Subject: Grippers for press transfer and robot booms

We run press lines in several plants and repair our own tooling. We need about 600 pneumatic angular two-jaw grippers a year to carry steel and aluminium sheet from press to press. We will pay towards the premium end, because a dropped panel or a stopped line costs more than the gripper.

Each gripper carries up to 5 kg of panel at 3 g, in sheet of 0.5 to 2.5 mm, with about 500 N of grip from 5 bar. Marks are allowed, as we grip in the trim edge. A wrongly set gripper or a double blank can bring 1000 N now and then, and must not break it. The grip must hold when the air fails. A fitter must then be able to free the panel with ordinary hand tools.

The jaws must open by at least 65 degrees, within 0.4 s, and take a sheet edge 35 mm deep. Expect ten strokes a minute over two shifts, in drawing oil and zinc dust.

Closed, with its sensor but without our cable, it must stay within 240 x 125 x 70 mm and 1.5 kg. Our split boom clamps are 54 mm in bore and 45 mm wide. Our brackets need two free holes, 20 mm apart, for 6 mm shoulder screws with M5 thread. Air is 5 to 6 bar through G1/8 fittings. The control is 24 V DC with a four-pin M12 plug, and needs "open" and "closed"; "closed" may come only when the grip would hold without air.

Parts that wear against the sheet must be changeable on the boom.

We assume you have the usual machine builder's shop, with suppliers for castings, mouldings, sheet metal, heat treatment, plating, printed plastics and standard parts.

---

## What the panel asks of the drive

A 5 kg panel at 3 g pulls with 5 × 3 × 9.81 = 147 N. Two faces pressed at 500 N need a friction coefficient of 147 / (2 × 500) = 0.15. Oily sheet may not give that, so the tips need teeth that bite.

The sheet edge must pass 35 mm below the tips before it meets the head. I put the tip axis 80.5 mm from the arm's shaft and the top of the head's guard at 40 mm, which leaves 40.5 mm. The shaft torque is then 500 × 0.0805 = 40 N m, or 80.5 N m at 1000 N.

## A cylinder inside a 54 mm clamp

| Option | At 40 N m | Verdict |
|---|---|---|
| Piston on a plain 18 mm crank | 2.24 kN, so a 75 mm bore at 5 bar | Wider than the clamp; drops the panel without air |
| Spring closes, air opens | Piston must beat the same 2.24 kN | Same bore |
| Toggle that passes centre | 38 mm bore, 567 N at 5 bar | Chosen |
| Both arms driven | Second shaft, bearings, seals and links | More to repair |
| One arm driven, one fixed | One sealed shaft | Chosen; the boom must bring the fixed tip up to the sheet |

With the links 13° short of centre, the piston puts 567 / sin 13° = 2.52 kN into them on a lever of about 17.7 mm, or 45 N m before friction. The force rises from there.

## The toggle and its stop

The crank is 18 mm long, the links 16 mm, and the rod runs 22.5 mm beside the shaft. A stroke of 34.75 mm swings the arm 75.8°. At the end the roller pin stands just under 0.5 mm past centre, so the grip pushes the toggle further into its stop.

That stop is the end of the roller tracks. The piston stays 0.75 mm off the barrel roof, so the lengths of barrel, rod and rod end do not enter the lock. Track pocket and shaft bearing are cut from the split face in one set-up.

At 500 N the locked links carry 40.25 N m / 16.6 mm = 2.43 kN, half of it on each roller. A sliding block at a friction coefficient of 0.1 would drag with 243 N, nearly half the piston's force. I therefore use bought needle rollers, 16 mm across, in hardened frames. The frames are pressed into pockets that hold them on all four sides. The outer flank takes the grip and the inner one guides the roller when the links pull.

The 7 mm roller pin is bent by 1.21 kN × 5.4 mm = 6.5 N m, which gives about 195 MPa, and twice that at 1000 N.

## Freeing a panel without air

A toggle past centre cannot be released through its own shaft. Each link therefore has a horn, and a half-round cam stands 0.3 mm behind both horns. A 3 mm key in the front screw turns the cam 72° clockwise, which also tightens the screw. This tips the links back over centre. An 11 mm spanner on the front end of the shaft then swings the arm. The next closing stroke turns the cam back.

## Shaft, arms and tips

The arms lie behind the head, 23 mm from its mid-plane, so the front bearing takes most of the load. The two bearings share 2427 − 500 = 1927 N, and the overhang adds a difference of 500 × 23 / 7.23 = 1590 N. The front one carries (1927 + 1590) / 2 = 1.76 kN, or 3.5 kN at 1000 N. I use full-complement needle cups with an estimated static rating of 8.5 kN, to be confirmed on ordering.

The arm is pressed on an 11 mm square. Its shear is about 40,250 / (0.208 × 11³) = 145 MPa, or 290 MPa at 1000 N.

The fixed arm is weakest at its lower lightening hole: 500 × 46 = 23 N m on a 16.5 × 10 mm section less 10 mm gives 65 MPa.

The tips have M10 × 1.25 studs. They screw back 1.5 mm each or forward 5 mm, so the locked gap runs from contact to 3.1 mm. The teeth are cut almost to points.

## Air, signals and dirt

Both G1/8 ports sit in the bottom face, which leaves the 54 mm band free. Air reaches the rod side through a 3.6 mm passage in the 8 mm barrel wall, with 2.2 mm of metal on each side. Throttles at the valve set 150 mm/s; a 2 mm orifice in each port caps the speed if they are left open. A polyurethane bumper takes the opening stroke.

Two inductive heads watch a lug on the rod end at 1 mm. Their carrier slides 1 mm either way and is set so that "closed" comes 0.25 mm before the stop, already past centre. The spare leads coil inside the carrier, so no loose lead hangs outside.

Rubber seals close both shaft exits and an O-ring closes the release. A steel guard takes the knocks of sheet edges.

## Materials and processes at 600 a year

Casting tools for two head halves would not pay at this volume, and every seat would still need machining. Bar, plate and sheet suit all but one piece.

| Pieces | Material | Process and what it asks |
|---|---|---|
| Head halves | 6061-T6 | Milled; pocket corners to suit the cutter |
| Barrel, end cap | 6061-T6 | Turned, drilled, anodised |
| Piston, passage plug | 6061-T6 | Turned |
| Rod | 42CrMo4 | Turned, ground, hard chromed |
| Rod end, both arms | 42CrMo4 | Milled from two faces |
| Unlock lever | 42CrMo4 | Turned, then milled |
| Crank shaft, tips | 16MnCr5 | Turned, milled, case-hardened; shaft then ground for the needles |
| Pins, pin bushes | 100Cr6 | Turned, hardened, ground |
| Links | C45 | Laser-cut, hardened, ground |
| Tip holders | C45 | Milled, zinc plated |
| Tracks | O1 | Milled, hardened, ground |
| Track liners | Spring steel | Laser-cut |
| Rod bush | Phosphor bronze | Turned |
| Thrust washers | Phosphor bronze | Laser-cut |
| Guard | S235 | Laser-cut, bent |
| Lead cover | 5052-H32 | Laser-cut, bent |
| Sensor carrier | PA12 | Powder printed; no metal near the heads |

Rollers, needle cups, seals, O-rings, wear ring, bumper, sensor, screws, dowels and lock nuts are bought.

## Assembly and repair

1. Press the bush over the rod seal in the barrel and push in piston and rod.
2. Join crank, links and rod end on their pins, and screw the rod end on the rod.
3. Screw in the end cap.
4. Close the two halves, with their bearings, tracks and seals, over the toggle, its rollers, the thrust washers and the unlock lever. Fit three housing screws and four flange screws.
5. Set the sensor carrier live; add cover, sensor block and guard.
6. Press on the moving arm, screw on the fixed arm, and fit holders and tips.

Tips change on the boom with two spanners. The end cap comes out with a pin spanner and gives access to the piston.

## Check against the brief

| Target | Verdict |
|---|---|
| 5 kg at 3 g | To be tested; it depends on the teeth biting |
| Sheet 0.5 to 2.5 mm | Met: gap up to 3.1 mm |
| 500 N at 5 bar | To be tested; 45 N m before friction, rising |
| 1000 N now and then | To be tested: 290 MPa in the square, about 390 MPa in the roller pin; the rollers' static rating must first be checked against 2.43 kN each |
| Holds without air | Met: 0.46 mm past centre, 0.31 mm at worst, on a solid stop |
| Release by hand | To be tested; estimated 1.2 N m at 500 N |
| Opening 65° | Met: 75.8° |
| Opening in 0.4 s | To be tested: 34.75 / 150 = 0.23 s plus the valve's delay |
| Throat 35 mm | Met: 40.5 mm |
| 240 x 125 x 70 mm | Met: 216.5 x 111 x 62 mm, tips screwed back |
| 1.5 kg | Met: 1.36 kg |
| Ten strokes a minute, two shifts | Life to be tested, once fatigue of roller pin and square and the life of the needles are worked out |
| Drawing oil and zinc dust | To be tested; shaft and release are sealed, the split face and sensor window still have to be |
| Clamp 54 x 45 mm | Met: 48 mm of plain band |
| Bracket holes | Met on the front face: two free, 20 mm apart, 6 mm with M5 beyond; close beside the rear pair the opening arm passes only 3 mm off the head |
| G1/8, 24 V, M12 | Met: two G1/8 threads 8 mm deep, sensor for 10 to 30 V DC, four-pin M12 plug |
| "Closed" only when locked | To be tested: the signal comes only about 0.2 mm past centre, and 0.46 − 0.15 − 0.25 = 0.06 mm at worst, so the sensor's drift counts; work it out, and set the signal nearer the stop or the stop further past centre if it is larger |
| Wear parts changed on the boom | Met for the tips, with two spanners, and for the guard, with two screws from above |
| Price | Not costed; prices at 600 a year must be gathered |

Weak spots that stay open:

- Only the setting of the tips limits the grip, so a double blank should not be locked on repeatedly. Set too tight, it is estimated to lock at up to 1000 N with 5 bar, so 6 bar can pass that: the highest grip must be worked out, and the parts proved for it or a limiter added.
- "Closed" shows where the piston is, not that a sheet is there. The buyer must say whether the line needs that signal too.
- The pressed arm needs a puller; whether the plants have one is still to be asked.
- Neither the split face nor the sensor's window has a gasket, so fine oil and dust may creep into the head. The face needs sealing compound and the window a gasket; neither is in the model yet.
- Open, the arm reaches 25 mm beyond the sensor; the buyer has yet to confirm that room.

design.py (build123d, millimetres) builds the pieces and their assembly, and ends with product, the parts list, where each made piece names the folder of its shop programs. Its other words: bodies: what moves as one, the first standing still; joins: how the copies of a body hold; joints: a tree, each at 0 in the pose drawn; after: joints that move first; holds_by: the pair that keeps a setting, or hand, or load; flexible: thin and springy; stops: copies that meet at the end of a range; loops: pins that close a linkage; couples: gears, screws, belts and cables; cables: drawn only; order: each copy with the way it comes from, and how far; show: about six seconds of the product at work; stands: false if it is held, hung or bolted down; mounted: what a wall, door or bench holds; yearly: how many are made in a year; spec: the ratings, loads, sizes and flows of such a product; drives: what moves each axis; tools: tool points with their payload. Part 1 of 2:

FILE: design.py
"""Enclosed, self-locking pneumatic sheet-metal gripper with one moving and one fixed arm."""
from math import acos, atan2, cos, degrees, exp, hypot, pi, radians, sin, sqrt, tan

from build123d import *


# Fits
PRESS = 0.03  # interference of ground pins and bushes, of the arm's square and of the drawn cups
SOFT_PRESS = 0.04  # interference of rod bush, plug and tracks in aluminium
SNUG = 0.02  # play of locating fits
RUN = 0.04  # play of running fits
LEAD = 0.4  # lead-in chamfers and broken edges
PITCH = {3: 0.5, 4: 0.7, 5: 0.8}
CLEARANCE = {3: 3.4, 4: 4.5, 5: 5.5}
FLAT_HEAD = 11.2  # ISO 10642 M5
DRILL_POINT = 140

# Cylinder: heights are measured from the floor
CYLINDER_H, BAND_D, COLLAR_D, COLLAR_H = 76, 54, 60, 12.5
BAND_FILLET, SEAM, SEAM_ROOT = 1.5, 1.3, 0.4
CAP_T, TOP_SEAM_Z = 6, 68.5
BORE, BORE_TOP, STROKE, ROOF_GAP = 38, 70, 34.75, 0.75  # the piston never meets the roof
SPIGOT_D, SPIGOT_H = 26, 9  # centres the head on the barrel
CAP_THREAD, CAP_PITCH, CAP_THREAD_TOP, RELIEF_W = 40, 1, 12.5, 2
CAP_RELIEF_D, CAP_NOSE_D = 38.4, 37.9
GALLERY_D, GALLERY_W = 44.4, 3  # ring passage between port and barrel wall
FACE_RING, FACE_RING_DEPTH = (50, 1.5), 1.15  # O-ring under the barrel
CAP_RING, CAP_GROOVE_Z, CAP_GROOVE_W, CAP_GROOVE_D = (35, 2), 16.7, 2.6, 34.8
PORT_D, PORT_PITCH, PORT_DRILL, PORT_DEPTH, PORT_X = 9.728, 0.907, 8.8, 8, 10  # G1/8 to ISO 228
ORIFICE_D, ORIFICE_X, CROSS_Z, PORT_END = 2, -12.5, 14, 15.5  # each port's orifice holds the piston under 0.45 m/s
BUMPER_D, BUMPER_BORE, BUMPER_T, BUMPER_SEAT, BUMPER_DEPTH = 20, 12, 3, 19.8, 2  # takes the 0.3 J of the opening arm
SPANNER_D, SPANNER_DEPTH, SPANNER_Y = 4, 4, 12.5  # for a face pin spanner
PASSAGE_D, PASSAGE_Y = 3.6, 23  # leads air to the rod side
WINDOW_D, WINDOW_Y, WINDOW_Z, PLUG_D, PLUG_H = 7, 21.5, 67.5, 8, 4
PISTON_D, PISTON_H, PAD_D, PAD_H = 37.6, 15, 10, 2  # the pad lies inside the bumper
PISTON_RING, RING_GROOVE_Z, RING_GROOVE_W = (33.5, 2.65), 9, 3.5
WEAR_D, WEAR_Z, WEAR_W = 35, 3.5, 4
ROD_D, ROD_L, ROD_THREAD, ROD_PITCH, STUD_L, ROD_RELIEF_D = 12, 52, 8, 1, 10, 6.5
STUD_TAP, STUD_DRILL = 11.6, 13.2  # in piston and rod end
ROD_HOLE, ROD_SEAL_D, ROD_SEAL_H, ROD_SEAL_ROOM = 12.5, 18, 4, 4.3
ROD_BUSH_D, ROD_BUSH_H, ROD_BUSH_CLOSURE = 20, 8, 0.01  # its bore closes by so much when pressed in
CHROME = 0.015  # on the rod's running face
FLANGE_SCREWS = [(x, y) for y in (-21, 21) for x in (-12.5, 12.5)]
FLANGE_TAP, FLANGE_DRILL = 8.3, 9.6
ROD_GROUND_D = ROD_D - RUN - 2 * CHROME
PISTON_TOP = BORE_TOP - ROOF_GAP
BUMPER_Z = PISTON_TOP - STROKE - PISTON_H + PAD_H - BUMPER_T
CAP_H = BUMPER_Z + BUMPER_DEPTH
SPIGOT_TOP = CYLINDER_H + SPIGOT_H
ROD_SEAL_Z = SPIGOT_TOP - ROD_BUSH_H - ROD_SEAL_ROOM

# Head: its pieces are drawn about the shaft, X toward the sensor, Y up, Z toward the unlock face
OFFSET, SHAFT_Z = 22.5, 127
HALF, NECK_W, FLANGE_T = 15, 51, 13
HEAD_LEFT, HEAD_TOP, STEP_Y, CORNER_CUT = -28, 37, -27.5, 12
CORNER_R, STEP_R, RIM_RUNOUT = 6, 7, 3.5
HEAD_RIGHT, NECK_LEFT, FOOT_Y = OFFSET + NECK_W / 2, OFFSET - NECK_W / 2, CYLINDER_H - SHAFT_Z
GRID = 20
PATTERN = [(-GRID, GRID), (-GRID, 0), (-GRID, -GRID), (0, -GRID)]
PATTERN_D, PATTERN_DEPTH = 6, 4  # H7 for ISO 7379 shoulder screws, M5 beyond
ARM_SCREWS, SPARE_HOLES = PATTERN[:2], PATTERN[2:]
SHOULDER_ROOM_D, SHOULDER_ROOM = 6.2, 2  # the fixed arm's shoulders pass right through the rear half, into the front one
CASE_SCREWS = [(-11.5, 30.5), (40, 24.5), (3, -31.5)]
CASE_BORE, CASE_BORE_DEPTH = 8, 4.5
CASE_TAP, CASE_DRILL = 10.8, 12.2
DOWELS, DOWEL_D, DOWEL_L = [(-12, -13), (30, 32.5)], 4, 12
DOWEL_REAM, DOWEL_DRILL = 6.5, 7.5
DOWEL_HOLE = {1: 3.98, -1: 4.02}  # tight in the front half, sliding in the rear

# Unlock lever: a half-round cam behind the horns of the links; the screw in the front face turns it
STOP_Y, STOP_SINK, STOP_SCREW_Z = 26.5, 13, 14.3
STOP_D, STOP_DEPTH, STOP_TOP, STOP_TAP, STOP_DRILL = 10, 10, 12.5, 7.5, 8.8
STOP_RING, STOP_GROOVE_Z, STOP_GROOVE_W, STOP_MOUTH, STOP_LEAD = (8.5, 1), 8.5, 1.5, 7.4, 0.5
CAM_FLAT, CAM_EDGE_R, CAM_TOP, LEVER_PLAY = 0.3, 0.8, 5.7, 0.1
LEVER_SWING, UNLOCK_STROKE = 72, 5  # frees the tips by 2.8
HEEL_Z, HEEL_L, HEEL_R, HEEL_ANGLE = 2.8, 6.5, 2, 215
HEEL_ROOM_L, HEEL_ROOM_R = 6.8, 1.9
STOP_CONE = FLAT_HEAD - 2 * (STOP_SCREW_Z - STOP_TOP)
CAM_R, HEEL_DEPTH = (STOP_D - LEVER_PLAY) / 2, CAM_TOP + LEVER_PLAY

# Toggle
CRANK, LINK, PIN_D, BUSH_D, BUSH_EDGE = 18, 16, 7, 10, 0.3
PIN_END_D, PIN_EDGE = 6, 0.2  # the links are pressed onto the crank pin's ends, up to its shoulders
CRANK_T, HUB_R, NOSE_R = 5, 12, 7.2
LINK_T, LINK_W, LINK_GAP = 2.8, 11, 0.1
HORN_H, HORN_R, HORN_FILLET = 14.5, 1.5, 3
ROLLER_D, ROLLER_W, ROLLER_GAP = 16, 7.8, 0.1  # RSTO 5, running straight on the pin
ROLLER_PLAY = 0.2  # in the loose track; its flanks bow in when it is pressed, and take up about half of this
END_W, END_T, END_L, END_SHOULDER = 14, 12, 23, 8.5  # rod end; its eye passes the crank's flank at mid-stroke
TARGET_X, TARGET_DROP = 15.5, 13  # lug that the sensing heads see, at 1 mm
TRACK_W, TRACK_L, TRACK_R, TRACK_LEAD, TRACK_SEAT_R = 20.5, 57, 6.7, 0.5, 6  # a closed frame, pressed in on all four sides
LANE_L, LANE_R, LINER_T, LINER_PLAY = 52.5, 4.2, 0.3, 0.3  # the liner is the lane's hard floor
JOURNAL_D, SQUARE = 14, 11  # the free square takes an 11 mm spanner to ISO 691, to swing the unlocked arm
FRONT_END, FRONT_SHOULDER = 26, 17
RAMP = 30  # the flats run out at this angle, which eases the notch and leads needles and seal lips in
DIMPLE_D, DIMPLE_DEPTH = 3.6, 2  # for the dog point of the arm's set screw
JOURNAL_PLAY, JOURNAL_FILLET = 0.01, 0.5
INCH = 25.4
RACE_D, BEARING_D, BEARING_W = 9 / 16 * INCH, 3 / 4 * INCH, 5 / 16 * INCH  # B-95 full-complement drawn cup, running straight on the shaft
SEAL_D, SEAL_FACE_D = 20, 17.5
SEAL_W, RIB_T, RIB_BORE = 3, 0.8, 16  # bearing and seal are pressed home on the two sides of one rib
WASHER_T, WASHER_BORE, END_PLAY = 0.5, 15.3, 0.08
BOSS_R, CHAMBER_DEPTH, POCKET_R = 12, 6.5, 3.2
CHAMBER_FOOT, CHAMBER_TOP, CHAMBER_LEFT, CHAMBER_RIGHT, CHAMBER_JOG = -43, 28.5, -1, 38.5, (34.5, 4)
HORN_ROOM_TOP, HORN_ROOM_X = 34, (11, 22)
BOSS_Z = CRANK_T / 2 + WASHER_T + END_PLAY
SEAL_Z = HALF - SEAL_W
BEARING_TOP = SEAL_Z - RIB_T
LINK_Z = CRANK_T / 2 + LINK_GAP
ROLLER_Z = LINK_Z + LINK_T + ROLLER_GAP
LANE_W, LANE_DEPTH = ROLLER_D + ROLLER_PLAY, ROLLER_Z + ROLLER_W + ROLLER_GAP
TRACK_H, SEAT_DEPTH = LANE_DEPTH - CHAMBER_DEPTH, LANE_DEPTH + LINER_T
PIN_Y = PISTON_TOP + ROD_L + END_L - SHAFT_Z
TRACK_X = OFFSET - ROLLER_PLAY / 2  # under the grip the rollers lie on the outer flank with the rod straight
TRACK_Y = PIN_Y + (ROLLER_D - LANE_L) / 2  # the lane's end stops the rollers; its seat is cut in one set-up with the shaft's


def crank_angle(pin_y):
    """Angle of the crank from +X with the roller pin at that height."""
    reach = hypot(OFFSET, pin_y)
    return degrees(atan2(pin_y, OFFSET) + acos((CRANK**2 + reach**2 - LINK**2) / (2 * CRANK * reach)))


def polar(radius, angle):
    return radius * cos(radians(angle)), radius * sin(radians(angle))


CRANK_SHUT, CRANK_OPEN = crank_angle(PIN_Y), crank_angle(PIN_Y - STROKE)
OPENING = CRANK_SHUT - CRANK_OPEN  # 76 degrees
CRANK_PIN = polar(CRANK, CRANK_SHUT)  # the roller pin stands 0.46 past centre, within 0.15
LINK_ANGLE = degrees(atan2(PIN_Y - CRANK_PIN[1], OFFSET - CRANK_PIN[0]))

# Guard
GUARD_T, GUARD_LEFT, GUARD_KNEE, GUARD_LEG, GUARD_R, GUARD_ANGLE = 3, -15.5, 37, 17, 6, 45
GUARD_SCREW_X, GUARD_SCREW_Z, GUARD_SCREW_HEAD = 6.7, 10.6, 8
GUARD_TAP, GUARD_DRILL = 6.2, 7.4

# Arms, holders and tips
ARM_W, ARM_T, ARM_GAP, ARM_TOP, ARM_CHAMFER = 16.5, 10, 3, 71.5, 1.5
MOVING_X, FIXED_X = 19.5, -GRID
ARM_HUB_R, ARM_KNEE_R, ARM_THROAT_R, KNEE_HOLE, KNEE_HOLE_D = 12.5, 12, 6, (15, 15), 14
LIGHT_D, LIGHT_Y = 10, (34.5, 48.5)
SQUARE_R = 1.2
SQUARE_LEAD, SET_SCREW_L, DOG_D, DOG_L = 12.2, 8, 3.5, 2.5
TAIL_Y, TAIL_W, TAIL_R = -6.5, 12, 3.5
PAD_TOP = 26  # the fixed arm stands on a pad
SHOULDER_HEAD, SHOULDER_HEAD_H, SHOULDER_BORE = 10, 4.5, 10.4
SHOULDER_L, SHOULDER_THREAD = 25, 9.5
TAB_W, TAB_L, TAB_R, TAB_SPAN, TAB_HOLE_Y = 12, 14, 3, 12, 64.5
HEAD_TAB, THREAD_TAB, WEB_HOLE, SLIT_LEAD = 4, 5, 5.2, (0.25, 0.5)
HOLDER_IN, HOLDER_W, HOLDER_TOP, HOLDER_R, TIP_Y = 8.5, 17, 9, 5, 80.5
TIP_D, TIP_PITCH, TIP_AF, TIP_HEAD, TIP_STUD, TIP_GAP = 10, 1.25, 14, 10.6, 30, 0.1
TIP_RELIEF_D, TIP_RELIEF_W, TIP_RELIEF_R = 8.2, 2.5, 0.5
TIP_FACE_D, TOOTH_PITCH, TOOTH_DEPTH, GROOVES = 13, 2, 0.95, 8
TIP_SEAT_D, HOLDER_SINK = 13.8, 15.6  # the head's chamfered underside sinks into the holder
NUT_AF, NUT_HEX, NUT_H, NUT_COLLAR = 15, 4.8, 7.8, 13.5
WEB_T, WEB_Z = TAB_SPAN - HEAD_TAB - THREAD_TAB, (THREAD_TAB - HEAD_TAB) / 2
ARM_Z = -(HALF + ARM_GAP + ARM_T / 2)
GRIP_X = (MOVING_X + FIXED_X) / 2
TIP_X = GRIP_X - FIXED_X - TIP_GAP / 2 - TIP_HEAD
TIP_BACK = TIP_X - HOLDER_IN + (HOLDER_SINK - TIP_SEAT_D) / 2  # 1.5 each, so that the locked gap opens to 3.1

# Sensor: X from the side of the head
BLOCK_W, BLOCK_T, BLOCK_TOP, BLOCK_H, BLOCK_SEAM = 16.5, 19, -2.5, 46, 4.8
BULGE_X, BULGE_H = 20.5, 14.5
LENS_Y, LENS_L, LENS_W, LENS_H = -12.5, 17, 5, 2.6
SOCKET_AT, RING_D, RING_L, DUST_CAP_END = (11.5, -41), 17, 7.5, 28.5
SENSOR_SCREW = (-25.5, 4.5)
PEG_D, PEG_L = 4, 3  # keeps the block from turning
PROBE_D, PROBE_L, PROBE_LIP, PROBE_GLUE = 9, 9, 0.5, 0.3
SHUT_SIGNAL, OPEN_SIGNAL = 0.25, 3  # stroke left when each head switches: "closed" comes only past centre
PROBE_Y = (PIN_Y - TARGET_DROP - SHUT_SIGNAL, PIN_Y - STROKE - END_L + OPEN_SIGNAL)
BAY_REACH, BAY_DEPTH, BAY_WALL = 9.5, 13, 3  # free zone: no metal within 6 ahead of a sensing face, or 3.5 to 8.5 beside it
SCREW_BOSS = (-29.5, -22.25)  # the front half's wall stays here, for the block's screw

# Sensor carrier: it holds both heads and their spare lead in a window of the head's side, and slides to set the "closed" signal
CARRIER_W, CARRIER_Y, CARRIER_PLAY, TRIM = 20.4, (-43.5, 10), 0.2, 1
WELL_Y, WELL_D, WELL_FLOOR, CORE_D = -11, 18.8, 1, 10
WIRE_D, WIRE_GAP, DUCT_W, LEADS, COIL_R = 2, 0.1, 2.4, (95, 110), (6.2, 8.3)  # for the "closed" and the "open" head
EAR_W, EAR_T, EAR_FLOOR, EAR_END, EAR_EDGE, EAR_ROOM_R = 9.6, 6, 3, 20.5, 0.5, 1.6
EAR_SCREW, EAR_POCKET = (17, -4.8), 7.3
CARRIER_T = HEAD_RIGHT - CHAMBER_RIGHT
WINDOW_FOOT, WINDOW_TOP, WINDOW_DEPTH = CARRIER_Y[0] - TRIM, CARRIER_Y[1] + TRIM, CARRIER_W / 2 + CARRIER_PLAY

# Lead cover
COVER_T, COVER_Y, COVER_LIP = 0.8, (-4.7, 9.5), 3
COVER_FOOT, COVER_TOP, COVER_EDGE, COVER_GAP = -46.5, 12.5, 3, 0.1
OUTLET_AT, OUTLET_D = (-13.5, 2.2), 14.4  # for leads and peg, under the block

UP = (Align.CENTER, Align.CENTER, Align.MIN)


def section(points, plane=Plane.XZ):
    """A closed outline on a plane; a corner with a third number is rounded to that radius."""
    with BuildSketch() as outline:
        with BuildLine():
            Polyline([p[:2] for p in points], close=True)
        make_face()
        for x, y, radius in (p for p in points if len(p) == 3):
            fillet(outline.vertices().sort_by_distance((x, y, 0))[0], radius)
    return plane * outline.sketch


def turned(points):
    """A solid of revolution about Z from (radius, height) corners."""
    with BuildPart() as body:
        revolve(section(points), Axis.Z)
    return body.part


def tube(outer, inner, height, edge=LEAD, inner_edge=LEAD):
    a, b = outer / 2, inner / 2
    bore = [(b + inner_edge, height), (b, height - inner_edge), (b, inner_edge), (b + inner_edge, 0)] if inner else [(0, height), (0, 0)]
    return [(a - edge, 0), (a, edge), (a, height - edge), (a - edge, height), *bore]


def hole(*steps, mouth=0.0, point=True):
    """The room of a stepped hole down -Z: (diameter, depth) from the widest on, a chamfer at its mouth, a drill point at its end."""
    corners, top = [(0, 0)], 0
    for diameter, depth in steps:
        corners += [(diameter / 2 + mouth, 0), (diameter / 2, -mouth)] if mouth and not top else [(diameter / 2, -top)]
        corners.append((diameter / 2, -depth))
        top = depth
    return turned([*corners, (0, -top - point * diameter / 2 / tan(radians(DRILL_POINT / 2)))])


def tapped(size, thread, drill, mouth=0.0, pitch=None):
    return hole((size, thread), (size - (pitch or PITCH[size]), drill), mouth=mouth)


def countersunk(bore, depth, head):
    return hole((bore, depth), mouth=(head - bore) / 2, point=False)


def facing(origin, outward):
    return Plane(origin, z_dir=outward).location


def slot(centre, length, width, angle=90):
    with BuildSketch() as outline:
        with Locations(centre):
            SlotOverall(length, width, rotation=angle)
    return outline.sketch


def patch(x0, x1, y0, y1, radius=POCKET_R):
    """A rectangle with round corners."""
    return section([(x0, y0, radius), (x1, y0, radius), (x1, y1, radius), (x0, y1, radius)], Plane.XY)


def lever(hub, nose, angle, length=CRANK):
    """Two circles and their common tangents."""
    lean = degrees(acos((hub - nose) / length))
    eye = Vector(polar(length, angle))
    with BuildSketch() as outline:
        with BuildLine():
            back = ThreePointArc(polar(hub, angle + lean), polar(hub, angle + 180), polar(hub, angle - lean))
            front = ThreePointArc(*(eye + Vector(polar(nose, angle + a)) for a in (-lean, 0, lean)))
            Line(back @ 1, front @ 0)
            Line(front @ 1, back @ 0)
        make_face()
    return outline.sketch


# Cylinder

def barrel_outside():
    collar, band, top = COLLAR_D / 2, BAND_D / 2, CYLINDER_H - COLLAR_H
    return [(collar - SEAM, CAP_T), (collar, CAP_T + SEAM), (collar, COLLAR_H - LEAD), (collar - LEAD, COLLAR_H),
            (band, COLLAR_H, BAND_FILLET), (band, top, BAND_FILLET), (collar - LEAD, top), (collar, top + LEAD),
            (collar, TOP_SEAM_Z - SEAM), (collar - SEAM, TOP_SEAM_Z, SEAM_ROOT), (collar, TOP_SEAM_Z + SEAM),
            (collar, CYLINDER_H - LEAD), (collar - LEAD, CYLINDER_H), ((SPIGOT_D - RUN) / 2, CYLINDER_H),
            ((SPIGOT_D - RUN) / 2, SPIGOT_TOP - LEAD), ((SPIGOT_D - RUN) / 2 - LEAD, SPIGOT_TOP)]


def barrel_gland():
    seat = SPIGOT_TOP - ROD_BUSH_H
    return [(ROD_BUSH_D / 2 + LEAD, SPIGOT_TOP), (ROD_BUSH_D / 2, SPIGOT_TOP - LEAD), (ROD_BUSH_D / 2, seat), (ROD_SEAL_D / 2 + LEAD, seat),
            (ROD_SEAL_D / 2, seat - LEAD), (ROD_SEAL_D / 2, ROD_SEAL_Z), (ROD_HOLE / 2, ROD_SEAL_Z), (ROD_HOLE / 2, BORE_TOP)]


def barrel_bore():
    gallery, recess = CAP_THREAD_TOP + GALLERY_W, FACE_RING[0] / 2 + FACE_RING[1]
    return [(BORE / 2, BORE_TOP), (BORE / 2, gallery + 1), (BORE / 2 + LEAD, gallery), (GALLERY_D / 2, gallery), (GALLERY_D / 2, CAP_THREAD_TOP),
            (CAP_THREAD / 2, CAP_THREAD_TOP), (CAP_THREAD / 2, CAP_T + FACE_RING_DEPTH), (recess, CAP_T + FACE_RING_DEPTH), (recess, CAP_T)]


def make_barrel():
    with BuildPart() as barrel:
        revolve(section(barrel_outside() + barrel_gland() + barrel_bore()), Axis.Z)
        with Locations([(x, y, CYLINDER_H) for x, y in FLANGE_SCREWS]):
            add(tapped(5, FLANGE_TAP, FLANGE_DRILL), mode=Mode.SUBTRACT)
        with Locations((0, PASSAGE_Y, CAP_T)):
            Cylinder(PASSAGE_D / 2, WINDOW_Z - CAP_T, align=UP, mode=Mode.SUBTRACT)
        with Locations((0, WINDOW_Y, CYLINDER_H)):
            add(hole((PLUG_D, PLUG_H), (WINDOW_D, CYLINDER_H - WINDOW_Z), mouth=LEAD, point=False), mode=Mode.SUBTRACT)
    return barrel.part


def cap_outside():
    collar, thread, nose = COLLAR_D / 2, CAP_THREAD / 2, CAP_NOSE_D / 2
    return [(collar - LEAD, 0), (collar, LEAD), (collar, CAP_T - SEAM), (collar - SEAM, CAP_T), (CAP_RELIEF_D / 2, CAP_T),
            (CAP_RELIEF_D / 2, CAP_T + RELIEF_W), (thread, CAP_T + RELIEF_W), (thread, CAP_THREAD_TOP - (thread - nose)), (nose, CAP_THREAD_TOP),
            (nose, CAP_GROOVE_Z), (CAP_GROOVE_D / 2, CAP_GROOVE_Z), (CAP_GROOVE_D / 2, CAP_GROOVE_Z + CAP_GROOVE_W),
            (nose, CAP_GROOVE_Z + CAP_GROOVE_W), (nose, CAP_H - LEAD), (nose - LEAD, CAP_H)]


def make_end_cap():
    with BuildPart() as cap:
        revolve(section([(0, 0), *cap_outside(), (0, CAP_H)]), Axis.Z)
        with Locations([facing((x, 0, 0), (0, 0, -1)) for x in (-PORT_X, PORT_X)]):
            add(hole((PORT_D, PORT_DEPTH), (PORT_DRILL, PORT_END), mouth=LEAD), mode=Mode.SUBTRACT)
        with Locations((ORIFICE_X, 0, PORT_END)):  # the closing port leads to the piston, the opening port to the gallery
            Cylinder(ORIFICE_D / 2, CAP_H, align=UP, mode=Mode.SUBTRACT)
        with Locations(facing((PORT_X, 0, CROSS_Z), (1, 0, 0))):
            Cylinder(ORIFICE_D / 2, CAP_NOSE_D / 2, align=UP, mode=Mode.SUBTRACT)
        with Locations((0, 0, CAP_H)):
            add(hole((BUMPER_SEAT, BUMPER_DEPTH), mouth=LEAD, point=False), mode=Mode.SUBTRACT)
        with Locations([facing((0, y, 0), (0, 0, -1)) for y in (-SPANNER_Y, SPANNER_Y)]):
            add(hole((SPANNER_D, SPANNER_DEPTH)), mode=Mode.SUBTRACT)
    return cap.part


def make_passage_plug():
    return turned(tube(PLUG_D + SOFT_PRESS, 0, PLUG_H))


def make_piston():
    rim, pad = PISTON_D / 2, PAD_D / 2
    with BuildPart() as piston:
        revolve(section([(0, 0), (pad, 0), (pad, PAD_H), (rim - LEAD, PAD_H), (rim, PAD_H + LEAD), (rim, PISTON_H - LEAD),
                         (rim - LEAD, PISTON_H), (0, PISTON_H)]), Axis.Z)
        with Locations((0, 0, PISTON_H)):  # blind, so that no air passes along the thread
            add(hole((ROD_THREAD, STUD_TAP), (ROD_THREAD - ROD_PITCH, STUD_DRILL), point=False), mode=Mode.SUBTRACT)
        for root, z, width in ((WEAR_D / 2, WEAR_Z, WEAR_W), (PISTON_RING[0] / 2, RING_GROOVE_Z, RING_GROOVE_W)):
            revolve(section([(root, z), (rim, z), (rim, z + width), (root, z + width)]), Axis.Z, mode=Mode.SUBTRACT)
        with Locations([facing((0, y, PAD_H), (0, 0, -1)) for y in (-SPANNER_Y, SPANNER_Y)]):
            add(hole((SPANNER_D, SPANNER_DEPTH)), mode=Mode.SUBTRACT)
    return piston.part


def make_rod():
    rod, stud, neck, start = ROD_GROUND_D / 2, ROD_THREAD / 2, ROD_RELIEF_D / 2, 0.8 * ROD_PITCH
    end = [(0, -STUD_L), (stud - start, -STUD_L), (stud, start - STUD_L), (stud, -RELIEF_W), (neck, -RELIEF_W), (neck, 0), (rod - LEAD, 0), (rod, 1)]
    return turned(end + [(r, ROD_L - z) for r, z in reversed(end)])


def make_rod_bush():
    return turned(tube(ROD_BUSH_D + SOFT_PRESS, ROD_D + ROD_BUSH_CLOSURE, ROD_BUSH_H))


# Head

def head_outline():
    return section([(NECK_LEFT, FOOT_Y), (HEAD_RIGHT, FOOT_Y), (HEAD_RIGHT, HEAD_TOP - CORNER_CUT, CORNER_R), (HEAD_RIGHT - CORNER_CUT, HEAD_TOP, CORNER_R),
                    (HEAD_LEFT + CORNER_CUT, HEAD_TOP, CORNER_R), (HEAD_LEFT, HEAD_TOP - CORNER_CUT, CORNER_R), (HEAD_LEFT, STEP_Y, CORNER_R),
                    (NECK_LEFT, STEP_Y, STEP_R)], Plane.XY)


def chamber_outline():
    """Room for rod end and links; it wraps round the bearing boss."""
    jog_x, jog_y = CHAMBER_JOG
    with BuildSketch() as chamber:
        add(section([(BOSS_R, CHAMBER_FOOT, POCKET_R), (CHAMBER_RIGHT, CHAMBER_FOOT, POCKET_R), (CHAMBER_RIGHT, jog_y, POCKET_R), (jog_x, jog_y),
                     (jog_x, CHAMBER_TOP, POCKET_R), (HORN_ROOM_X[1], CHAMBER_TOP), (HORN_ROOM_X[0], HORN_ROOM_TOP, POCKET_R),
                     (CHAMBER_LEFT, HORN_ROOM_TOP, POCKET_R), (CHAMBER_LEFT, 0), (BOSS_R, 0)], Plane.XY))
        Circle(BOSS_R, mode=Mode.SUBTRACT)
        fillet(chamber.vertices().sort_by_distance((CHAMBER_LEFT, BOSS_R, 0))[0], POCKET_R)
    return chamber.sketch


def crank_room():
    with BuildSketch() as room:
        for angle in (CRANK_SHUT, CRANK_OPEN):
            add(lever(BOSS_R + 0.5, NOSE_R + 1, angle))
    return room.sketch


def track_seat():
    return patch(TRACK_X - TRACK_W / 2, TRACK_X + TRACK_W / 2, TRACK_Y - TRACK_L / 2, TRACK_Y + TRACK_L / 2, TRACK_SEAT_R)


def bays():
    """The free zones of the "closed" and the "open" sensing head."""
    (shut, opened), wall = PROBE_Y, HEAD_RIGHT - BAY_WALL
    return patch(OFFSET, wall, shut - BAY_REACH, shut + BAY_REACH), patch(TRACK_X + TRACK_W / 2, wall, opened - BAY_REACH, SCREW_BOSS[0])


def windows(side):
    """The way in for the sensor carrier, which lies on a ledge of the rear half."""
    beyond = HEAD_RIGHT + POCKET_R + 1
    if side < 0:
        return [patch(CHAMBER_RIGHT, beyond, WINDOW_FOOT, WINDOW_TOP)]
    return [patch(CHAMBER_RIGHT - POCKET_R, beyond, low, high) for low, high in ((WINDOW_FOOT, SCREW_BOSS[0]), (SCREW_BOSS[1], WINDOW_TOP))]


def ear_room():
    return patch(HEAD_RIGHT - EAR_T, HEAD_RIGHT + POCKET_R, PROBE_Y[0], EAR_END + TRIM + 1, EAR_ROOM_R)


def heel_room():
    """Its walls end the unlock lever's swing."""
    with BuildSketch() as room:
        with BuildLine() as sweep:
            CenterArc((0, 0), HEEL_ROOM_L, HEEL_ANGLE - LEVER_SWING, LEVER_SWING)
        SlotArc(sweep.edge(), 2 * HEEL_ROOM_R)
        for angle in (HEEL_ANGLE, HEEL_ANGLE - LEVER_SWING):
            add(lever(STOP_D / 2, HEEL_ROOM_R, angle, HEEL_ROOM_L))
    return Pos(0, STOP_Y) * room.sketch


def housing(side):
    """What both halves share; side is 1 for the front half and -1 for the rear."""
    outward = (0, 0, side)
    foot = Plane((OFFSET, FOOT_Y, 0), x_dir=(1, 0, 0), z_dir=(0, 1, 0))
    with BuildPart() as half:
        extrude(head_outline(), HALF, dir=outward)
        rim = half.edges().filter_by_position(Axis.Z, side * HALF - 0.1, side * HALF + 0.1).filter_by_position(Axis.Y, FOOT_Y + 1, HEAD_TOP + 1)
        chamfer(rim, LEAD)
        with BuildSketch(foot):
            Circle(COLLAR_D / 2)
            with Locations((0, -side * COLLAR_D / 2)):
                Rectangle(NECK_W, COLLAR_D, mode=Mode.INTERSECT)
        extrude(amount=FLANGE_T)
        with BuildSketch(foot):  # the edge chamfer runs out above the flange
            with Locations((0, -side * HALF / 2)):
                Rectangle(NECK_W, HALF)
        extrude(amount=FLANGE_T + RIM_RUNOUT)
        for outlines, depth in (([crank_room()], BOSS_Z), ([chamber_outline()], CHAMBER_DEPTH), ([track_seat()], SEAT_DEPTH), (bays(), BAY_DEPTH), (windows(side), WINDOW_DEPTH)):
            for outline in outlines:
                extrude(outline, depth, dir=outward, mode=Mode.SUBTRACT)
        with Locations(facing((0, 0, side * BOSS_Z), (0, 0, -side))):
            add(hole((BEARING_D - PRESS, BEARING_TOP - BOSS_Z), (RIB_BORE, HALF), mouth=LEAD, point=False), mode=Mode.SUBTRACT)
        with Locations(facing((0, 0, side * HALF), outward)):
            add(hole((SEAL_D - PRESS, SEAL_W), mouth=LEAD, point=False), mode=Mode.SUBTRACT)
        with Locations([facing((x, y, side * HALF), outward) for x, y in PATTERN]):
            add(hole((PATTERN_D, PATTERN_DEPTH), (PATTERN_D - 0.2, PATTERN_DEPTH + 0.5), (5, HALF), mouth=LEAD, point=False), mode=Mode.SUBTRACT)
        with Locations([facing((x, y, 0), (0, 0, -side)) for x, y in DOWELS]):
            add(hole((DOWEL_HOLE[side], DOWEL_REAM), (DOWEL_D - 0.2, DOWEL_DRILL), mouth=LEAD), mode=Mode.SUBTRACT)
        with Locations(facing(foot.origin, (0, -1, 0))):
            add(hole((SPIGOT_D, SPIGOT_H + 0.5), mouth=LEAD + 0.2, point=False), mode=Mode.SUBTRACT)
        with Locations([facing((OFFSET + x, FOOT_Y, -y), (0, -1, 0)) for x, y in FLANGE_SCREWS if y * side < 0]):
            add(hole((CLEARANCE[5], FLANGE_T), point=False), mode=Mode.SUBTRACT)
        with Locations(facing((GUARD_SCREW_X, HEAD_TOP, side * GUARD_SCREW_Z), (0, 1, 0))):
            add(tapped(4, GUARD_TAP, GUARD_DRILL), mode=Mode.SUBTRACT)
    return half.part


def make_front_housing():
    with BuildPart() as half:
        add(housing(1))
        extrude(heel_room(), HEEL_DEPTH, mode=Mode.SUBTRACT)
        with Locations((0, STOP_Y, HALF)):
            add(countersunk(STOP_D, HALF, STOP_SINK), mode=Mode.SUBTRACT)
        with Locations((0, STOP_Y, 0)):  # lead-in for the lever's O-ring
            add(turned([(0, 0), (STOP_D / 2 + STOP_LEAD, 0), (STOP_D / 2 + STOP_LEAD, STOP_MOUTH - STOP_LEAD), (STOP_D / 2, STOP_MOUTH), (0, STOP_MOUTH)]), mode=Mode.SUBTRACT)
        with Locations([facing((x, y, 0), (0, 0, -1)) for x, y in CASE_SCREWS[:2]]):
            add(tapped(4, CASE_TAP, CASE_DRILL), mode=Mode.SUBTRACT)
        with Locations((*CASE_SCREWS[2], HALF)):
            add(countersunk(4, HALF, 4 + 2 * LEAD), mode=Mode.SUBTRACT)
        with Locations([facing((x, y, 0), (0, 0, -1)) for x, y in ARM_SCREWS]):
            add(hole((SHOULDER_ROOM_D, SHOULDER_ROOM), point=False), mode=Mode.SUBTRACT)
        with Locations(facing((HEAD_RIGHT, *SENSOR_SCREW), (1, 0, 0))):
            add(hole((4, HEAD_RIGHT - CHAMBER_RIGHT), point=False), mode=Mode.SUBTRACT)
    return half.part


def make_rear_housing():
    with BuildPart() as half:
        add(housing(-1))
        with Locations((0, STOP_Y, 0)):
            add(hole((STOP_D, STOP_DEPTH), mouth=LEAD, point=False), mode=Mode.SUBTRACT)
        with Locations([facing((x, y, -HALF), (0, 0, -1)) for x, y in CASE_SCREWS]):
            add(hole((CASE_BORE, CASE_BORE_DEPTH), (CLEARANCE[4], HALF), mouth=LEAD, point=False), mode=Mode.SUBTRACT)
        with Locations(ARM_SCREWS):
            Hole(PATTERN_D / 2, HALF)
        extrude(ear_room(), -EAR_W, dir=(0, 0, 1), mode=Mode.SUBTRACT)
        with Locations(facing((HEAD_RIGHT - EAR_T, *EAR_SCREW), (1, 0, 0))):
            add(hole((3, HEAD_RIGHT - EAR_T - CHAMBER_JOG[0]), point=False), mode=Mode.SUBTRACT)
    return half.part


def make_guard():
    """Its origin is on the head's top, above the shaft."""
    along, out = Vector(polar(1, -GUARD_ANGLE)), Vector(polar(1, 90 - GUARD_ANGLE))
    end = Vector(GUARD_KNEE, 0) + along * GUARD_LEG
    edge = end + out * GUARD_T
    with BuildPart() as guard:
        extrude(section([(GUARD_LEFT, 0), (GUARD_KNEE, 0, GUARD_R), (end.X, end.Y), (edge.X, edge.Y),
                         (GUARD_KNEE + GUARD_T * tan(radians(GUARD_ANGLE / 2)), GUARD_T, GUARD_R + GUARD_T), (GUARD_LEFT, GUARD_T)]), HALF, both=True)
        with Locations([(GUARD_SCREW_X, y, GUARD_T) for y in (-GUARD_SCREW_Z, GUARD_SCREW_Z)]):
            add(countersunk(CLEARANCE[4], GUARD_T, GUARD_SCREW_HEAD), mode=Mode.SUBTRACT)
    return guard.part


def lead_turn(probe_y, radius):
    """Where a head's lead meets its coil: the angle in the well, from +Y toward +Z, and the point as (Y, Z)."""
    angle = (0 if probe_y > WELL_Y else 180) + degrees(acos(radius / abs(probe_y - WELL_Y)))
    return angle, Vector(WELL_Y, 0) + Vector(polar(radius, angle))


def make_sensor_carrier():
    """Its origin is on the head's side, level with the shaft; it is drawn in the middle of its travel."""
    w, (foot, top), (low, high), back = CARRIER_W / 2, CARRIER_Y, SCREW_BOSS, -CARRIER_PLAY
    inward = (-1, 0, 0)
    with BuildPart() as carrier:
        extrude(section([(foot, -w), (top, -w), (top, w), (high + TRIM, w), (high + TRIM, back), (low - TRIM, back), (low - TRIM, w), (foot, w)], Plane.YZ),
                CARRIER_T, dir=inward)
        extrude(section([(0, top), (0, EAR_END), (EAR_EDGE - EAR_T, EAR_END), (-EAR_T, EAR_END - EAR_EDGE), (-EAR_T, top)], Plane.XY.offset(back)),
                EAR_W - 2 * CARRIER_PLAY, dir=(0, 0, -1))
        with BuildSketch(Plane.YZ):  # the well for the spare lead, and a duct from each head
            with Locations((WELL_Y, 0)):
                Circle(WELL_D / 2)
            for y, radius in zip(PROBE_Y, COIL_R):
                SlotArc(Edge.make_line((y, 0), lead_turn(y, radius)[1]), DUCT_W)
            with Locations((WELL_Y, 0)):
                Circle(CORE_D / 2, mode=Mode.SUBTRACT)
        extrude(amount=WELL_FLOOR - CARRIER_T, mode=Mode.SUBTRACT)
        with Locations([facing((0, y, 0), (1, 0, 0)) for y in PROBE_Y]):
            add(hole((PROBE_D + PROBE_GLUE, PROBE_L), (PROBE_D - 2 * PROBE_LIP, CARRIER_T), mouth=LEAD, point=False), mode=Mode.SUBTRACT)
        for centre, width, depth in (((WELL_Y, 0), PEG_D + CARRIER_PLAY, PEG_L + 0.5), (EAR_SCREW, EAR_POCKET, EAR_T - EAR_FLOOR), (EAR_SCREW, CLEARANCE[3], EAR_T)):
            extrude(Plane.YZ * slot(centre, width + 2 * TRIM, width, 0), depth, dir=inward, mode=Mode.SUBTRACT)
    return carrier.part


def cover_face():
    """The lead cover beyond its bend: X along the head's side, Y from the rear edge toward the front."""
    (low, high), front, bend = COVER_Y, 2 * HALF - COVER_EDGE, COVER_T - COVER_GAP
    with BuildSketch() as face:
        add(section([(high, bend), (high, COVER_EDGE), (COVER_TOP, COVER_EDGE), (COVER_TOP, front), (COVER_FOOT, front), (COVER_FOOT, COVER_EDGE),
                     (low, COVER_EDGE), (low, bend)], Plane.XY))
        for (y, z), diameter in ((SENSOR_SCREW, CLEARANCE[4]), (OUTLET_AT, OUTLET_D)):
            with Locations((y, HALF + z)):
                Circle(diameter / 2, mode=Mode.SUBTRACT)
    return face.sketch


def make_lead_cover():
    """Clamped under the sensor block, it closes the window over carrier and leads. Its origin is on the head's rear edge."""
    t, (low, high) = COVER_T, COVER_Y
    with BuildPart() as cover:
        extrude(section([(-COVER_LIP, -t - COVER_GAP), (t, -t - COVER_GAP, 2 * t), (t, COVER_EDGE), (0, COVER_EDGE), (0, -COVER_GAP, t), (-COVER_LIP, -COVER_GAP)],
                        Plane.XZ.offset(-low)), high - low, dir=(0, 1, 0))
        extrude(Plane.YZ * cover_face(), t, dir=(1, 0, 0))
    return cover.part


# Toggle

def crank_outline():
    return lever(HUB_R, NOSE_R, CRANK_SHUT)


def race_lead():
    """Under the housing's rib, a taper leads the needles from the seal's journal up onto their race."""
    return [((JOURNAL_D - JOURNAL_PLAY) / 2, SEAL_Z), ((RACE_D - JOURNAL_PLAY) / 2, BEARING_TOP)]


def make_crank_shaft():
    rear = ARM_Z - ARM_T / 2
    with BuildPart() as shaft:
        with Locations((0, 0, rear)):
            add(turned(tube(JOURNAL_D - JOURNAL_PLAY, 0, FRONT_END - rear)))
        race = [(0, SEAL_Z), *race_lead()]
        revolve(section(race + [(r, -z) for r, z in reversed(race)]), Axis.Z)
        for end, shoulder, across, way in ((FRONT_END, FRONT_SHOULDER, SQUARE - RUN, 1), (rear, rear + ARM_T, SQUARE + PRESS, -1)):
            flat, rise = across / 2, JOURNAL_D - SQUARE
            profile = section([(flat, end), (flat, shoulder), (flat + rise, shoulder - way * rise / tan(radians(RAMP))), (flat + rise, end)])
            for angle in range(0, 360, 90):
                extrude(Rot(0, 0, angle) * profile, JOURNAL_D, both=True, mode=Mode.SUBTRACT)
        with Locations(facing((0, -(SQUARE + PRESS) / 2, ARM_Z), (0, -1, 0))):
            add(hole((DIMPLE_D, DIMPLE_DEPTH)), mode=Mode.SUBTRACT)
        extrude(crank_outline(), CRANK_T / 2, both=True)
        roots = shaft.edges().filter_by(GeomType.CIRCLE).filter_by(lambda e: abs(e.radius - (RACE_D - JOURNAL_PLAY) / 2) < 1e-3)
        fillet(roots.filter_by_position(Axis.Z, -CRANK_T, CRANK_T), JOURNAL_FILLET)
        with Locations((*CRANK_PIN, CRANK_T / 2)):
            add(countersunk(BUSH_D, CRANK_T, BUSH_D + 2 * BUSH_EDGE), mode=Mode.SUBTRACT)
    return shaft.part


def rod_end_outline():
    w = END_W / 2
    with BuildSketch() as outline:
        add(section([(-w, 0), (-w, -END_L), (TARGET_X, -END_L), (TARGET_X, -TARGET_DROP), (w, -TARGET_DROP, POCKET_R), (w, 0)], Plane.XY))
        Circle(w)
    return outline.sketch


def make_rod_end():
    with BuildPart() as end:
        extrude(rod_end_outline(), END_T / 2, both=True)
        with Locations([(0, -END_SHOULDER, side * (END_T + CRANK_T) / 2) for side in (-1, 1)]):
            Box(3 * END_W, 2 * END_W, END_T, align=(Align.CENTER, Align.MIN, Align.CENTER), mode=Mode.SUBTRACT)
        with Locations((0, 0, CRANK_T / 2)):
            add(countersunk(BUSH_D, CRANK_T, BUSH_D + 2 * BUSH_EDGE), mode=Mode.SUBTRACT)
        with Locations(facing((0, -END_L, 0), (0, -1, 0))):
            add(tapped(ROD_THREAD, STUD_TAP, STUD_DRILL, pitch=ROD_PITCH), mode=Mode.SUBTRACT)
    return end.part


def link_outline():
    """The horn rises from the crank's end; its back is square to the link."""
    back = HORN_R - LINK_W / 2
    with BuildSketch() as outline:
        add(slot((LINK / 2, 0), LINK + LINK_W, LINK_W, 0))
        add(lever(LINK_W / 2, HORN_R, degrees(atan2(HORN_H, back)), hypot(HORN_H, back)))
        fillet(outline.vertices().sort_by_distance((LINK_W / 4, LINK_W / 2, 0))[0], HORN_FILLET)
    return outline.sketch


LINK_EYES = ((0, PIN_END_D - PRESS), (LINK, PIN_D + SNUG))  # tight on the crank pin; the roller pin slides in


def make_link():
    with BuildPart() as link:
        extrude(link_outline(), LINK_T)
        for x, bore in LINK_EYES:
            with Locations((x, 0)):
                Hole(bore / 2)
            chamfer(link.edges().filter_by(GeomType.CIRCLE).filter_by(lambda e: abs(e.radius - bore / 2) < 1e-3), PIN_EDGE)
    return link.part


def crank_pin_end():
    end, top = PIN_END_D / 2, LINK_Z + LINK_T
    return [(end - LEAD, top), (end, top - LEAD), (end, LINK_Z, PIN_EDGE), (PIN_D / 2, LINK_Z)]


def make_crank_pin():
    """Its origin is in its middle."""
    end = [(0, LINK_Z + LINK_T), *crank_pin_end()]
    return turned(end + [(r, -z, *rest) for r, z, *rest in reversed(end)])


def make_roller_pin():
    """It floats between the two liners."""
    return turned(tube(PIN_D, 0, 2 * (ROLLER_Z + ROLLER_W)))


def make_pin_bush():
    return turned(tube(BUSH_D + PRESS, PIN_D + RUN, CRANK_T, BUSH_EDGE, BUSH_EDGE))


def track_outline():
    with BuildSketch() as outline:
        RectangleRounded(TRACK_W + SOFT_PRESS, TRACK_L + SOFT_PRESS, TRACK_R)
    return outline.sketch


def lane_outline():
    with BuildSketch() as outline:
        RectangleRounded(LANE_W, LANE_L, LANE_R)
    return outline.sketch


def make_track():
    """One flank takes the grip, the other guides the roller when the links pull."""
    with BuildPart() as track:
        extrude(track_outline(), TRACK_H)
        chamfer(track.edges().filter_by(Plane.XY), TRACK_LEAD)
        extrude(lane_outline(), TRACK_H, mode=Mode.SUBTRACT)
    return track.part


def liner_outline():
    with BuildSketch() as outline:
        RectangleRounded(TRACK_W - LINER_PLAY, TRACK_L - LINER_PLAY, TRACK_R)
    return outline.sketch


def make_track_liner():
    with BuildPart() as liner:
        extrude(liner_outline(), LINER_T)
    return liner.part


def make_thrust_washer():
    with BuildPart() as washer:
        Cylinder(HUB_R, WASHER_T, align=UP)
        Hole(WASHER_BORE / 2)
    return washer.part


def cam_outline(heel=False):
    """The half of the pin behind its flat, with or without the heel."""
    with BuildSketch() as outline:
        if heel:
            add(lever(CAM_R, HEEL_R, HEEL_ANGLE, HEEL_L))
        else:
            Circle(CAM_R)
        with Locations((CAM_FLAT, 0)):
            Rectangle(STOP_D, 2 * STOP_D, align=(Align.MIN, Align.CENTER), mode=Mode.SUBTRACT)
        fillet(outline.vertices().group_by(Axis.X)[-1], CAM_EDGE_R)
    return outline.sketch


def make_unlock_lever():
    """Turned clockwise, its upper edge tips both links back over centre by their horns; the next closing stroke turns it back."""
    pin, root, bottom = (STOP_D - RUN) / 2, STOP_RING[0] / 2, LEVER_PLAY - STOP_DEPTH
    groove = [(pin, STOP_GROOVE_Z), (root, STOP_GROOVE_Z), (root, STOP_GROOVE_Z + STOP_GROOVE_W), (pin, STOP_GROOVE_Z + STOP_GROOVE_W)]
    with BuildPart() as unlock:
        extrude(Pos(0, 0, bottom) * cam_outline(), HEEL_Z - bottom)
        chamfer(unlock.edges().group_by(Axis.Z)[0], BUSH_EDGE)
        extrude(Pos(0, 0, HEEL_Z) * cam_outline(heel=True), CAM_TOP - HEEL_Z)
        revolve(section([(0, CAM_TOP), (pin, CAM_TOP), *groove, (pin, STOP_TOP - BUSH_EDGE), (pin - BUSH_EDGE, STOP_TOP), (0, STOP_TOP)]), Axis.Z)
        with Locations((0, 0, STOP_TOP)):  # the screw is tight on this cone and clear of the housing
            add(tapped(5, STOP_TAP, STOP_DRILL, mouth=(STOP_CONE - 5) / 2), mode=Mode.SUBTRACT)
    return unlock.part


# Arms: the moving one drawn about the shaft's axis, the fixed one about its lower screw, Z = 0 in the middle of their thickness

def arm_top(x):
    w = ARM_W / 2
    return [(x + w, ARM_TOP - ARM_CHAMFER), (x + w - ARM_CHAMFER, ARM_TOP), (x - w + ARM_CHAMFER, ARM_TOP), (x - w, ARM_TOP - ARM_CHAMFER)]


def tab_pocket(x):
    w, low = TAB_W / 2 + RUN, ARM_TOP - TAB_L - 0.2
    return section([(x - w, low, TAB_R), (x + w, low, TAB_R), (x + w, ARM_TOP + TAB_R), (x - w, ARM_TOP + TAB_R)], Plane.XY)


def arm_cuts(x, web_z):
    """Lightening holes, and the two pockets and the hole that take the holder."""
    with BuildPart() as cuts:
        for side in (-1, 1):
            extrude(Pos(0, 0, web_z + side * (WEB_T - RUN) / 2) * tab_pocket(x), ARM_T / 2, dir=(0, 0, side))
        with Locations([(x, y) for y in LIGHT_Y]):
            Cylinder(LIGHT_D / 2, 2 * ARM_T)
        with Locations((x, TAB_HOLE_Y)):
            Cylinder(WEB_HOLE / 2, ARM_T)
    return cuts.part


def moving_arm_outline():
    outer, inner, rise = MOVING_X + ARM_W / 2, MOVING_X - ARM_W / 2, ARM_HUB_R * sqrt(2)
    with BuildSketch() as outline:
        add(section([polar(ARM_HUB_R, -45), (outer, outer - rise, ARM_KNEE_R), *arm_top(MOVING_X), (inner, inner + rise, ARM_THROAT_R), polar(ARM_HUB_R, 135)], Plane.XY))
        Circle(ARM_HUB_R)
    return outline.sketch


def make_moving_arm():
    with BuildPart() as arm:
        extrude(moving_arm_outline(), ARM_T / 2, both=True)
        add(arm_cuts(MOVING_X, -WEB_Z), mode=Mode.SUBTRACT)
        with Locations(KNEE_HOLE):
            Hole(KNEE_HOLE_D / 2)
        with BuildSketch():
            RectangleRounded(SQUARE, SQUARE, SQUARE_R)
        extrude(amount=ARM_T, both=True, mode=Mode.SUBTRACT)
        with Locations((0, 0, ARM_T / 2)):  # lead-in for the square
            add(countersunk(SQUARE - 1, ARM_T, SQUARE_LEAD), mode=Mode.SUBTRACT)
        with Locations(facing((0, -ARM_HUB_R, 0), (0, -1, 0))):  # the set screw's dog keeps the pressed arm on its square
            add(hole((5, ARM_HUB_R), point=False), mode=Mode.SUBTRACT)
    return arm.part


def fixed_arm_outline():
    return section([(-TAIL_W / 2, TAIL_Y, TAIL_R), (TAIL_W / 2, TAIL_Y, TAIL_R), (ARM_W / 2, GRID), *arm_top(0), (-ARM_W / 2, GRID)], Plane.XY)


def make_fixed_arm():
    """Its origin is at the lower screw."""
    with BuildPart() as arm:
        extrude(Pos(0, 0, -ARM_T / 2) * fixed_arm_outline(), ARM_T + ARM_GAP, dir=(0, 0, 1))
        with Locations((0, PAD_TOP, ARM_T / 2)):
            Box(2 * ARM_W, ARM_TOP, ARM_GAP, align=(Align.CENTER, Align.MIN, Align.MIN), mode=Mode.SUBTRACT)
        add(arm_cuts(0, WEB_Z), mode=Mode.SUBTRACT)
        with Locations([facing((0, y, -ARM_T / 2), (0, 0, -1)) for y in (0, GRID)]):
            add(hole((SHOULDER_BORE, SHOULDER_HEAD_H), (PATTERN_D, ARM_T + ARM_GAP), point=False), mode=Mode.SUBTRACT)
    return arm.part


SEAT_Y = ARM_TOP - TIP_Y

def holder_outline():
    w = TAB_W / 2
    return section([(-w, SEAT_Y - TAB_L, TAB_R), (w, SEAT_Y - TAB_L, TAB_R), (w, SEAT_Y), (HOLDER_IN, SEAT_Y), (HOLDER_IN, HOLDER_TOP), (-w, HOLDER_TOP)], Plane.XY)


def make_tip_holder():
    """Its origin is on the tip's axis; the tip lies toward +X and the screw's head toward +Z."""
    body, tab, low = HOLDER_W / 2, TAB_SPAN / 2, SEAT_Y - TAB_L
    flank = [(low, tab), (SEAT_Y, tab), (SEAT_Y + body - tab, body), (HOLDER_TOP, body, HOLDER_R)]
    slit = [(SEAT_Y, WEB_T / 2), (low + SLIT_LEAD[0], WEB_T / 2), (low, WEB_T / 2 + SLIT_LEAD[1])]
    upper, lower = ([(y, WEB_Z + side * z) for y, z in slit] + [(y, side * z, *r) for y, z, *r in flank] for side in (1, -1))
    with BuildPart() as holder:
        extrude(holder_outline(), body, both=True)
        extrude(section(upper + lower[::-1], Plane.YZ), HOLDER_W, both=True, mode=Mode.INTERSECT)
        with Locations(facing((HOLDER_IN, 0, 0), (1, 0, 0))):
            add(countersunk(TIP_D, HOLDER_W, HOLDER_SINK), mode=Mode.SUBTRACT)
        with Locations((0, TAB_HOLE_Y - TIP_Y, tab)):
            add(countersunk(WEB_HOLE, tab, FLAT_HEAD), mode=Mode.SUBTRACT)
            Hole(5 / 2)
    return holder.part


GROOVE_AT = [(k - (GROOVES - 1) / 2) * TOOTH_PITCH for k in range(GROOVES)]


def make_tip():
    """Its origin is under the head; the serrated face looks toward +Z."""
    stud, neck, corner, start = TIP_D / 2, TIP_RELIEF_D / 2, TIP_AF / sqrt(3) + 0.1, 0.8 * TIP_PITCH
    with BuildPart() as tip:
        revolve(section([(0, -TIP_STUD), (stud - start, -TIP_STUD), (stud, start - TIP_STUD), (stud, -TIP_RELIEF_W),
                         (neck, -TIP_RELIEF_W, TIP_RELIEF_R), (neck, 0, TIP_RELIEF_R), (TIP_SEAT_D / 2, 0),
                         (corner, corner - TIP_SEAT_D / 2), (corner, TIP_HEAD - corner + TIP_FACE_D / 2), (TIP_FACE_D / 2, TIP_HEAD), (0, TIP_HEAD)]), Axis.Z)
        with BuildSketch():
            RegularPolygon(TIP_AF / 2, 6, major_radius=False)
        extrude(amount=TIP_STUD + 1, both=True, mode=Mode.INTERSECT)
        for plane in (Plane.XZ, Plane.YZ):
            for at in GROOVE_AT:
                vee = [(at, TIP_HEAD - TOOTH_DEPTH), (at + TOOTH_DEPTH + 0.1, TIP_HEAD + 0.1), (at - TOOTH_DEPTH - 0.1, TIP_HEAD + 0.1)]
                extrude(section(vee, plane), TIP_AF, both=True, mode=Mode.SUBTRACT)
    return tip.part


# Bought parts

def socket_screw(corners, key, top, depth):
    with BuildPart() as screw:
        revolve(section(corners), Axis.Z)
        with BuildSketch(Plane.XY.offset(top)):
            RegularPolygon(key / 2, 6, major_radius=False)
        extrude(amount=-depth, mode=Mode.SUBTRACT)
    return screw.part


def shank(size, length):
    return [(0, -length), (0.38 * size, -length), (size / 2, 0.12 * size - length)]


def make_cap_screw(size, length):
    head = {4: 7, 5: 8.5}[size] / 2
    return socket_screw([*shank(size, length), (size / 2, 0), (head, 0), (head, 0.9 * size), (0.9 * head, size), (0, size)], size - 1, size, 0.55 * size)


def make_flat_screw(size, length, head):
    return socket_screw([*shank(size, length), (size / 2, (size - head) / 2), (head / 2, 0), (0, 0)], {4: 2.5, 5: 3}[size], 0, 0.44 * size)


def make_set_screw():
    dog, neck = DOG_D / 2, DOG_L - SET_SCREW_L
    return socket_screw([(0, -SET_SCREW_L), (dog, -SET_SCREW_L), (dog, neck), (2.5, neck + 2.5 - dog), (2.5, 0), (0, 0)], 2.5, 0, 2.4)


def make_carrier_screw():
    return socket_screw([*shank(3, 8), (1.5, 0), (3.45, 0), (3.45, 0.7), (2.5, 0.7), (1.3, 1.65), (0, 1.65)], 2, 1.65, 1.1)


def make_shoulder_screw():
    head, shoulder = SHOULDER_HEAD / 2, (PATTERN_D - SNUG) / 2
    return socket_screw([*shank(5, SHOULDER_L + SHOULDER_THREAD), (2.5, -SHOULDER_L), (shoulder, -SHOULDER_L), (shoulder, 0), (head, 0), (head, SHOULDER_HEAD_H - 0.6),
                         (head - 0.6, SHOULDER_HEAD_H), (0, SHOULDER_HEAD_H)], 3, SHOULDER_HEAD_H, 2.5)


def make_dowel():
    return turned(tube(DOWEL_D, 0, DOWEL_L))


def make_lock_nut():
    flat, corner, collar = NUT_AF / 2 - 0.1, NUT_AF / sqrt(3) + 0.1, NUT_COLLAR / 2
    with BuildPart() as nut:
        revolve(section([(TIP_D / 2, 0), (flat, 0), (corner, 0.7), (corner, NUT_HEX - 0.7), (flat, NUT_HEX), (collar, NUT_HEX), (collar, NUT_H, 1), (TIP_D / 2, NUT_H)]), Axis.Z)
        with BuildSketch():
            RegularPolygon(NUT_AF / 2, 6, major_radius=False)
        extrude(amount=NUT_H, mode=Mode.INTERSECT)
        with Locations((0, 0, NUT_HEX + 0.3)), PolarLocations(collar - 1, 6, 30):
            Box(4, 0.5, NUT_H, align=UP, mode=Mode.SUBTRACT)
    return nut.part


def make_o_ring(bore, cord):
    return Torus((bore + cord) / 2, cord / 2)


def make_bumper():
    with BuildPart() as bumper:
        Cylinder(BUMPER_D / 2, BUMPER_T, align=UP)
        Hole(BUMPER_BORE / 2)
    return bumper.part


def needle_ring(outer, bore, width, needle, count, edge):
    """An outer ring with its needles, which run straight on the shaft."""
    race, lip = bore / 2 + needle - 0.05, bore / 2 + 0.02
    with BuildPart() as ring:
        revolve(section([(lip, 0), (outer / 2, 0, edge), (outer / 2, width, edge), (lip, width), (lip, width - 0.6), (race, width - 0.6), (race, 0.6), (lip, 0.6)]), Axis.Z)
        with Locations((0, 0, width / 2)), PolarLocations((bore + needle) / 2 + 0.005, count):
            Cylinder(needle / 2, width - 1.4)
    return ring.part


def make_needle_bearing():
    return needle_ring(BEARING_D, RACE_D, BEARING_W, 1.6, 30, 0.7)


def make_roller():
    return needle_ring(ROLLER_D, PIN_D, ROLLER_W, 1.5, 12, 0.3)


def make_shaft_seal():
    lip, case = JOURNAL_D / 2 - 0.15, SEAL_FACE_D / 2
    return turned([(case, 0), (SEAL_D / 2, 0), (SEAL_D / 2, SEAL_W - 0.4), (SEAL_D / 2 - 0.4, SEAL_W), (case, SEAL_W), (case, SEAL_W - 0.6),
                   (lip + 0.5, SEAL_W - 0.6), (lip, 0.9), (lip + 0.6, 0.5), (lip + 1.2, 1.6), (case, 1.6)])


def make_seal_case():
    return turned([(JOURNAL_D / 2 + 0.3, SEAL_W - 0.6), (SEAL_FACE_D / 2, SEAL_W - 0.6), (SEAL_FACE_D / 2, SEAL_W, 0.4), (JOURNAL_D / 2 + 0.3, SEAL_W)])


def make_rod_seal():
    """A U-cup with a wiping edge at its back; its lips look toward the piston."""
    a, b, h = ROD_D / 2, ROD_SEAL_D / 2, ROD_SEAL_H
    return turned([(a - 0.25, 0.5), (a + 0.2, 0), (a + 0.9, 0), (a + 1.3, 2), (b - 1.3, 2), (b - 0.9, 0), (b - 0.2, 0), (b + 0.2, 0.5), (b, 2.5), (b, h), (a - 0.1, h), (a + 0.2, 2.8)])


def make_wear_ring():
    with BuildPart() as ring:
        add(turned(tube(BORE - RUN, WEAR_D, WEAR_W - 0.2, 0.2, 0.1)))
        with Locations((BORE / 2, 0, 0)):
            Box(6, 1, 2 * WEAR_W, mode=Mode.SUBTRACT)
    return ring.part
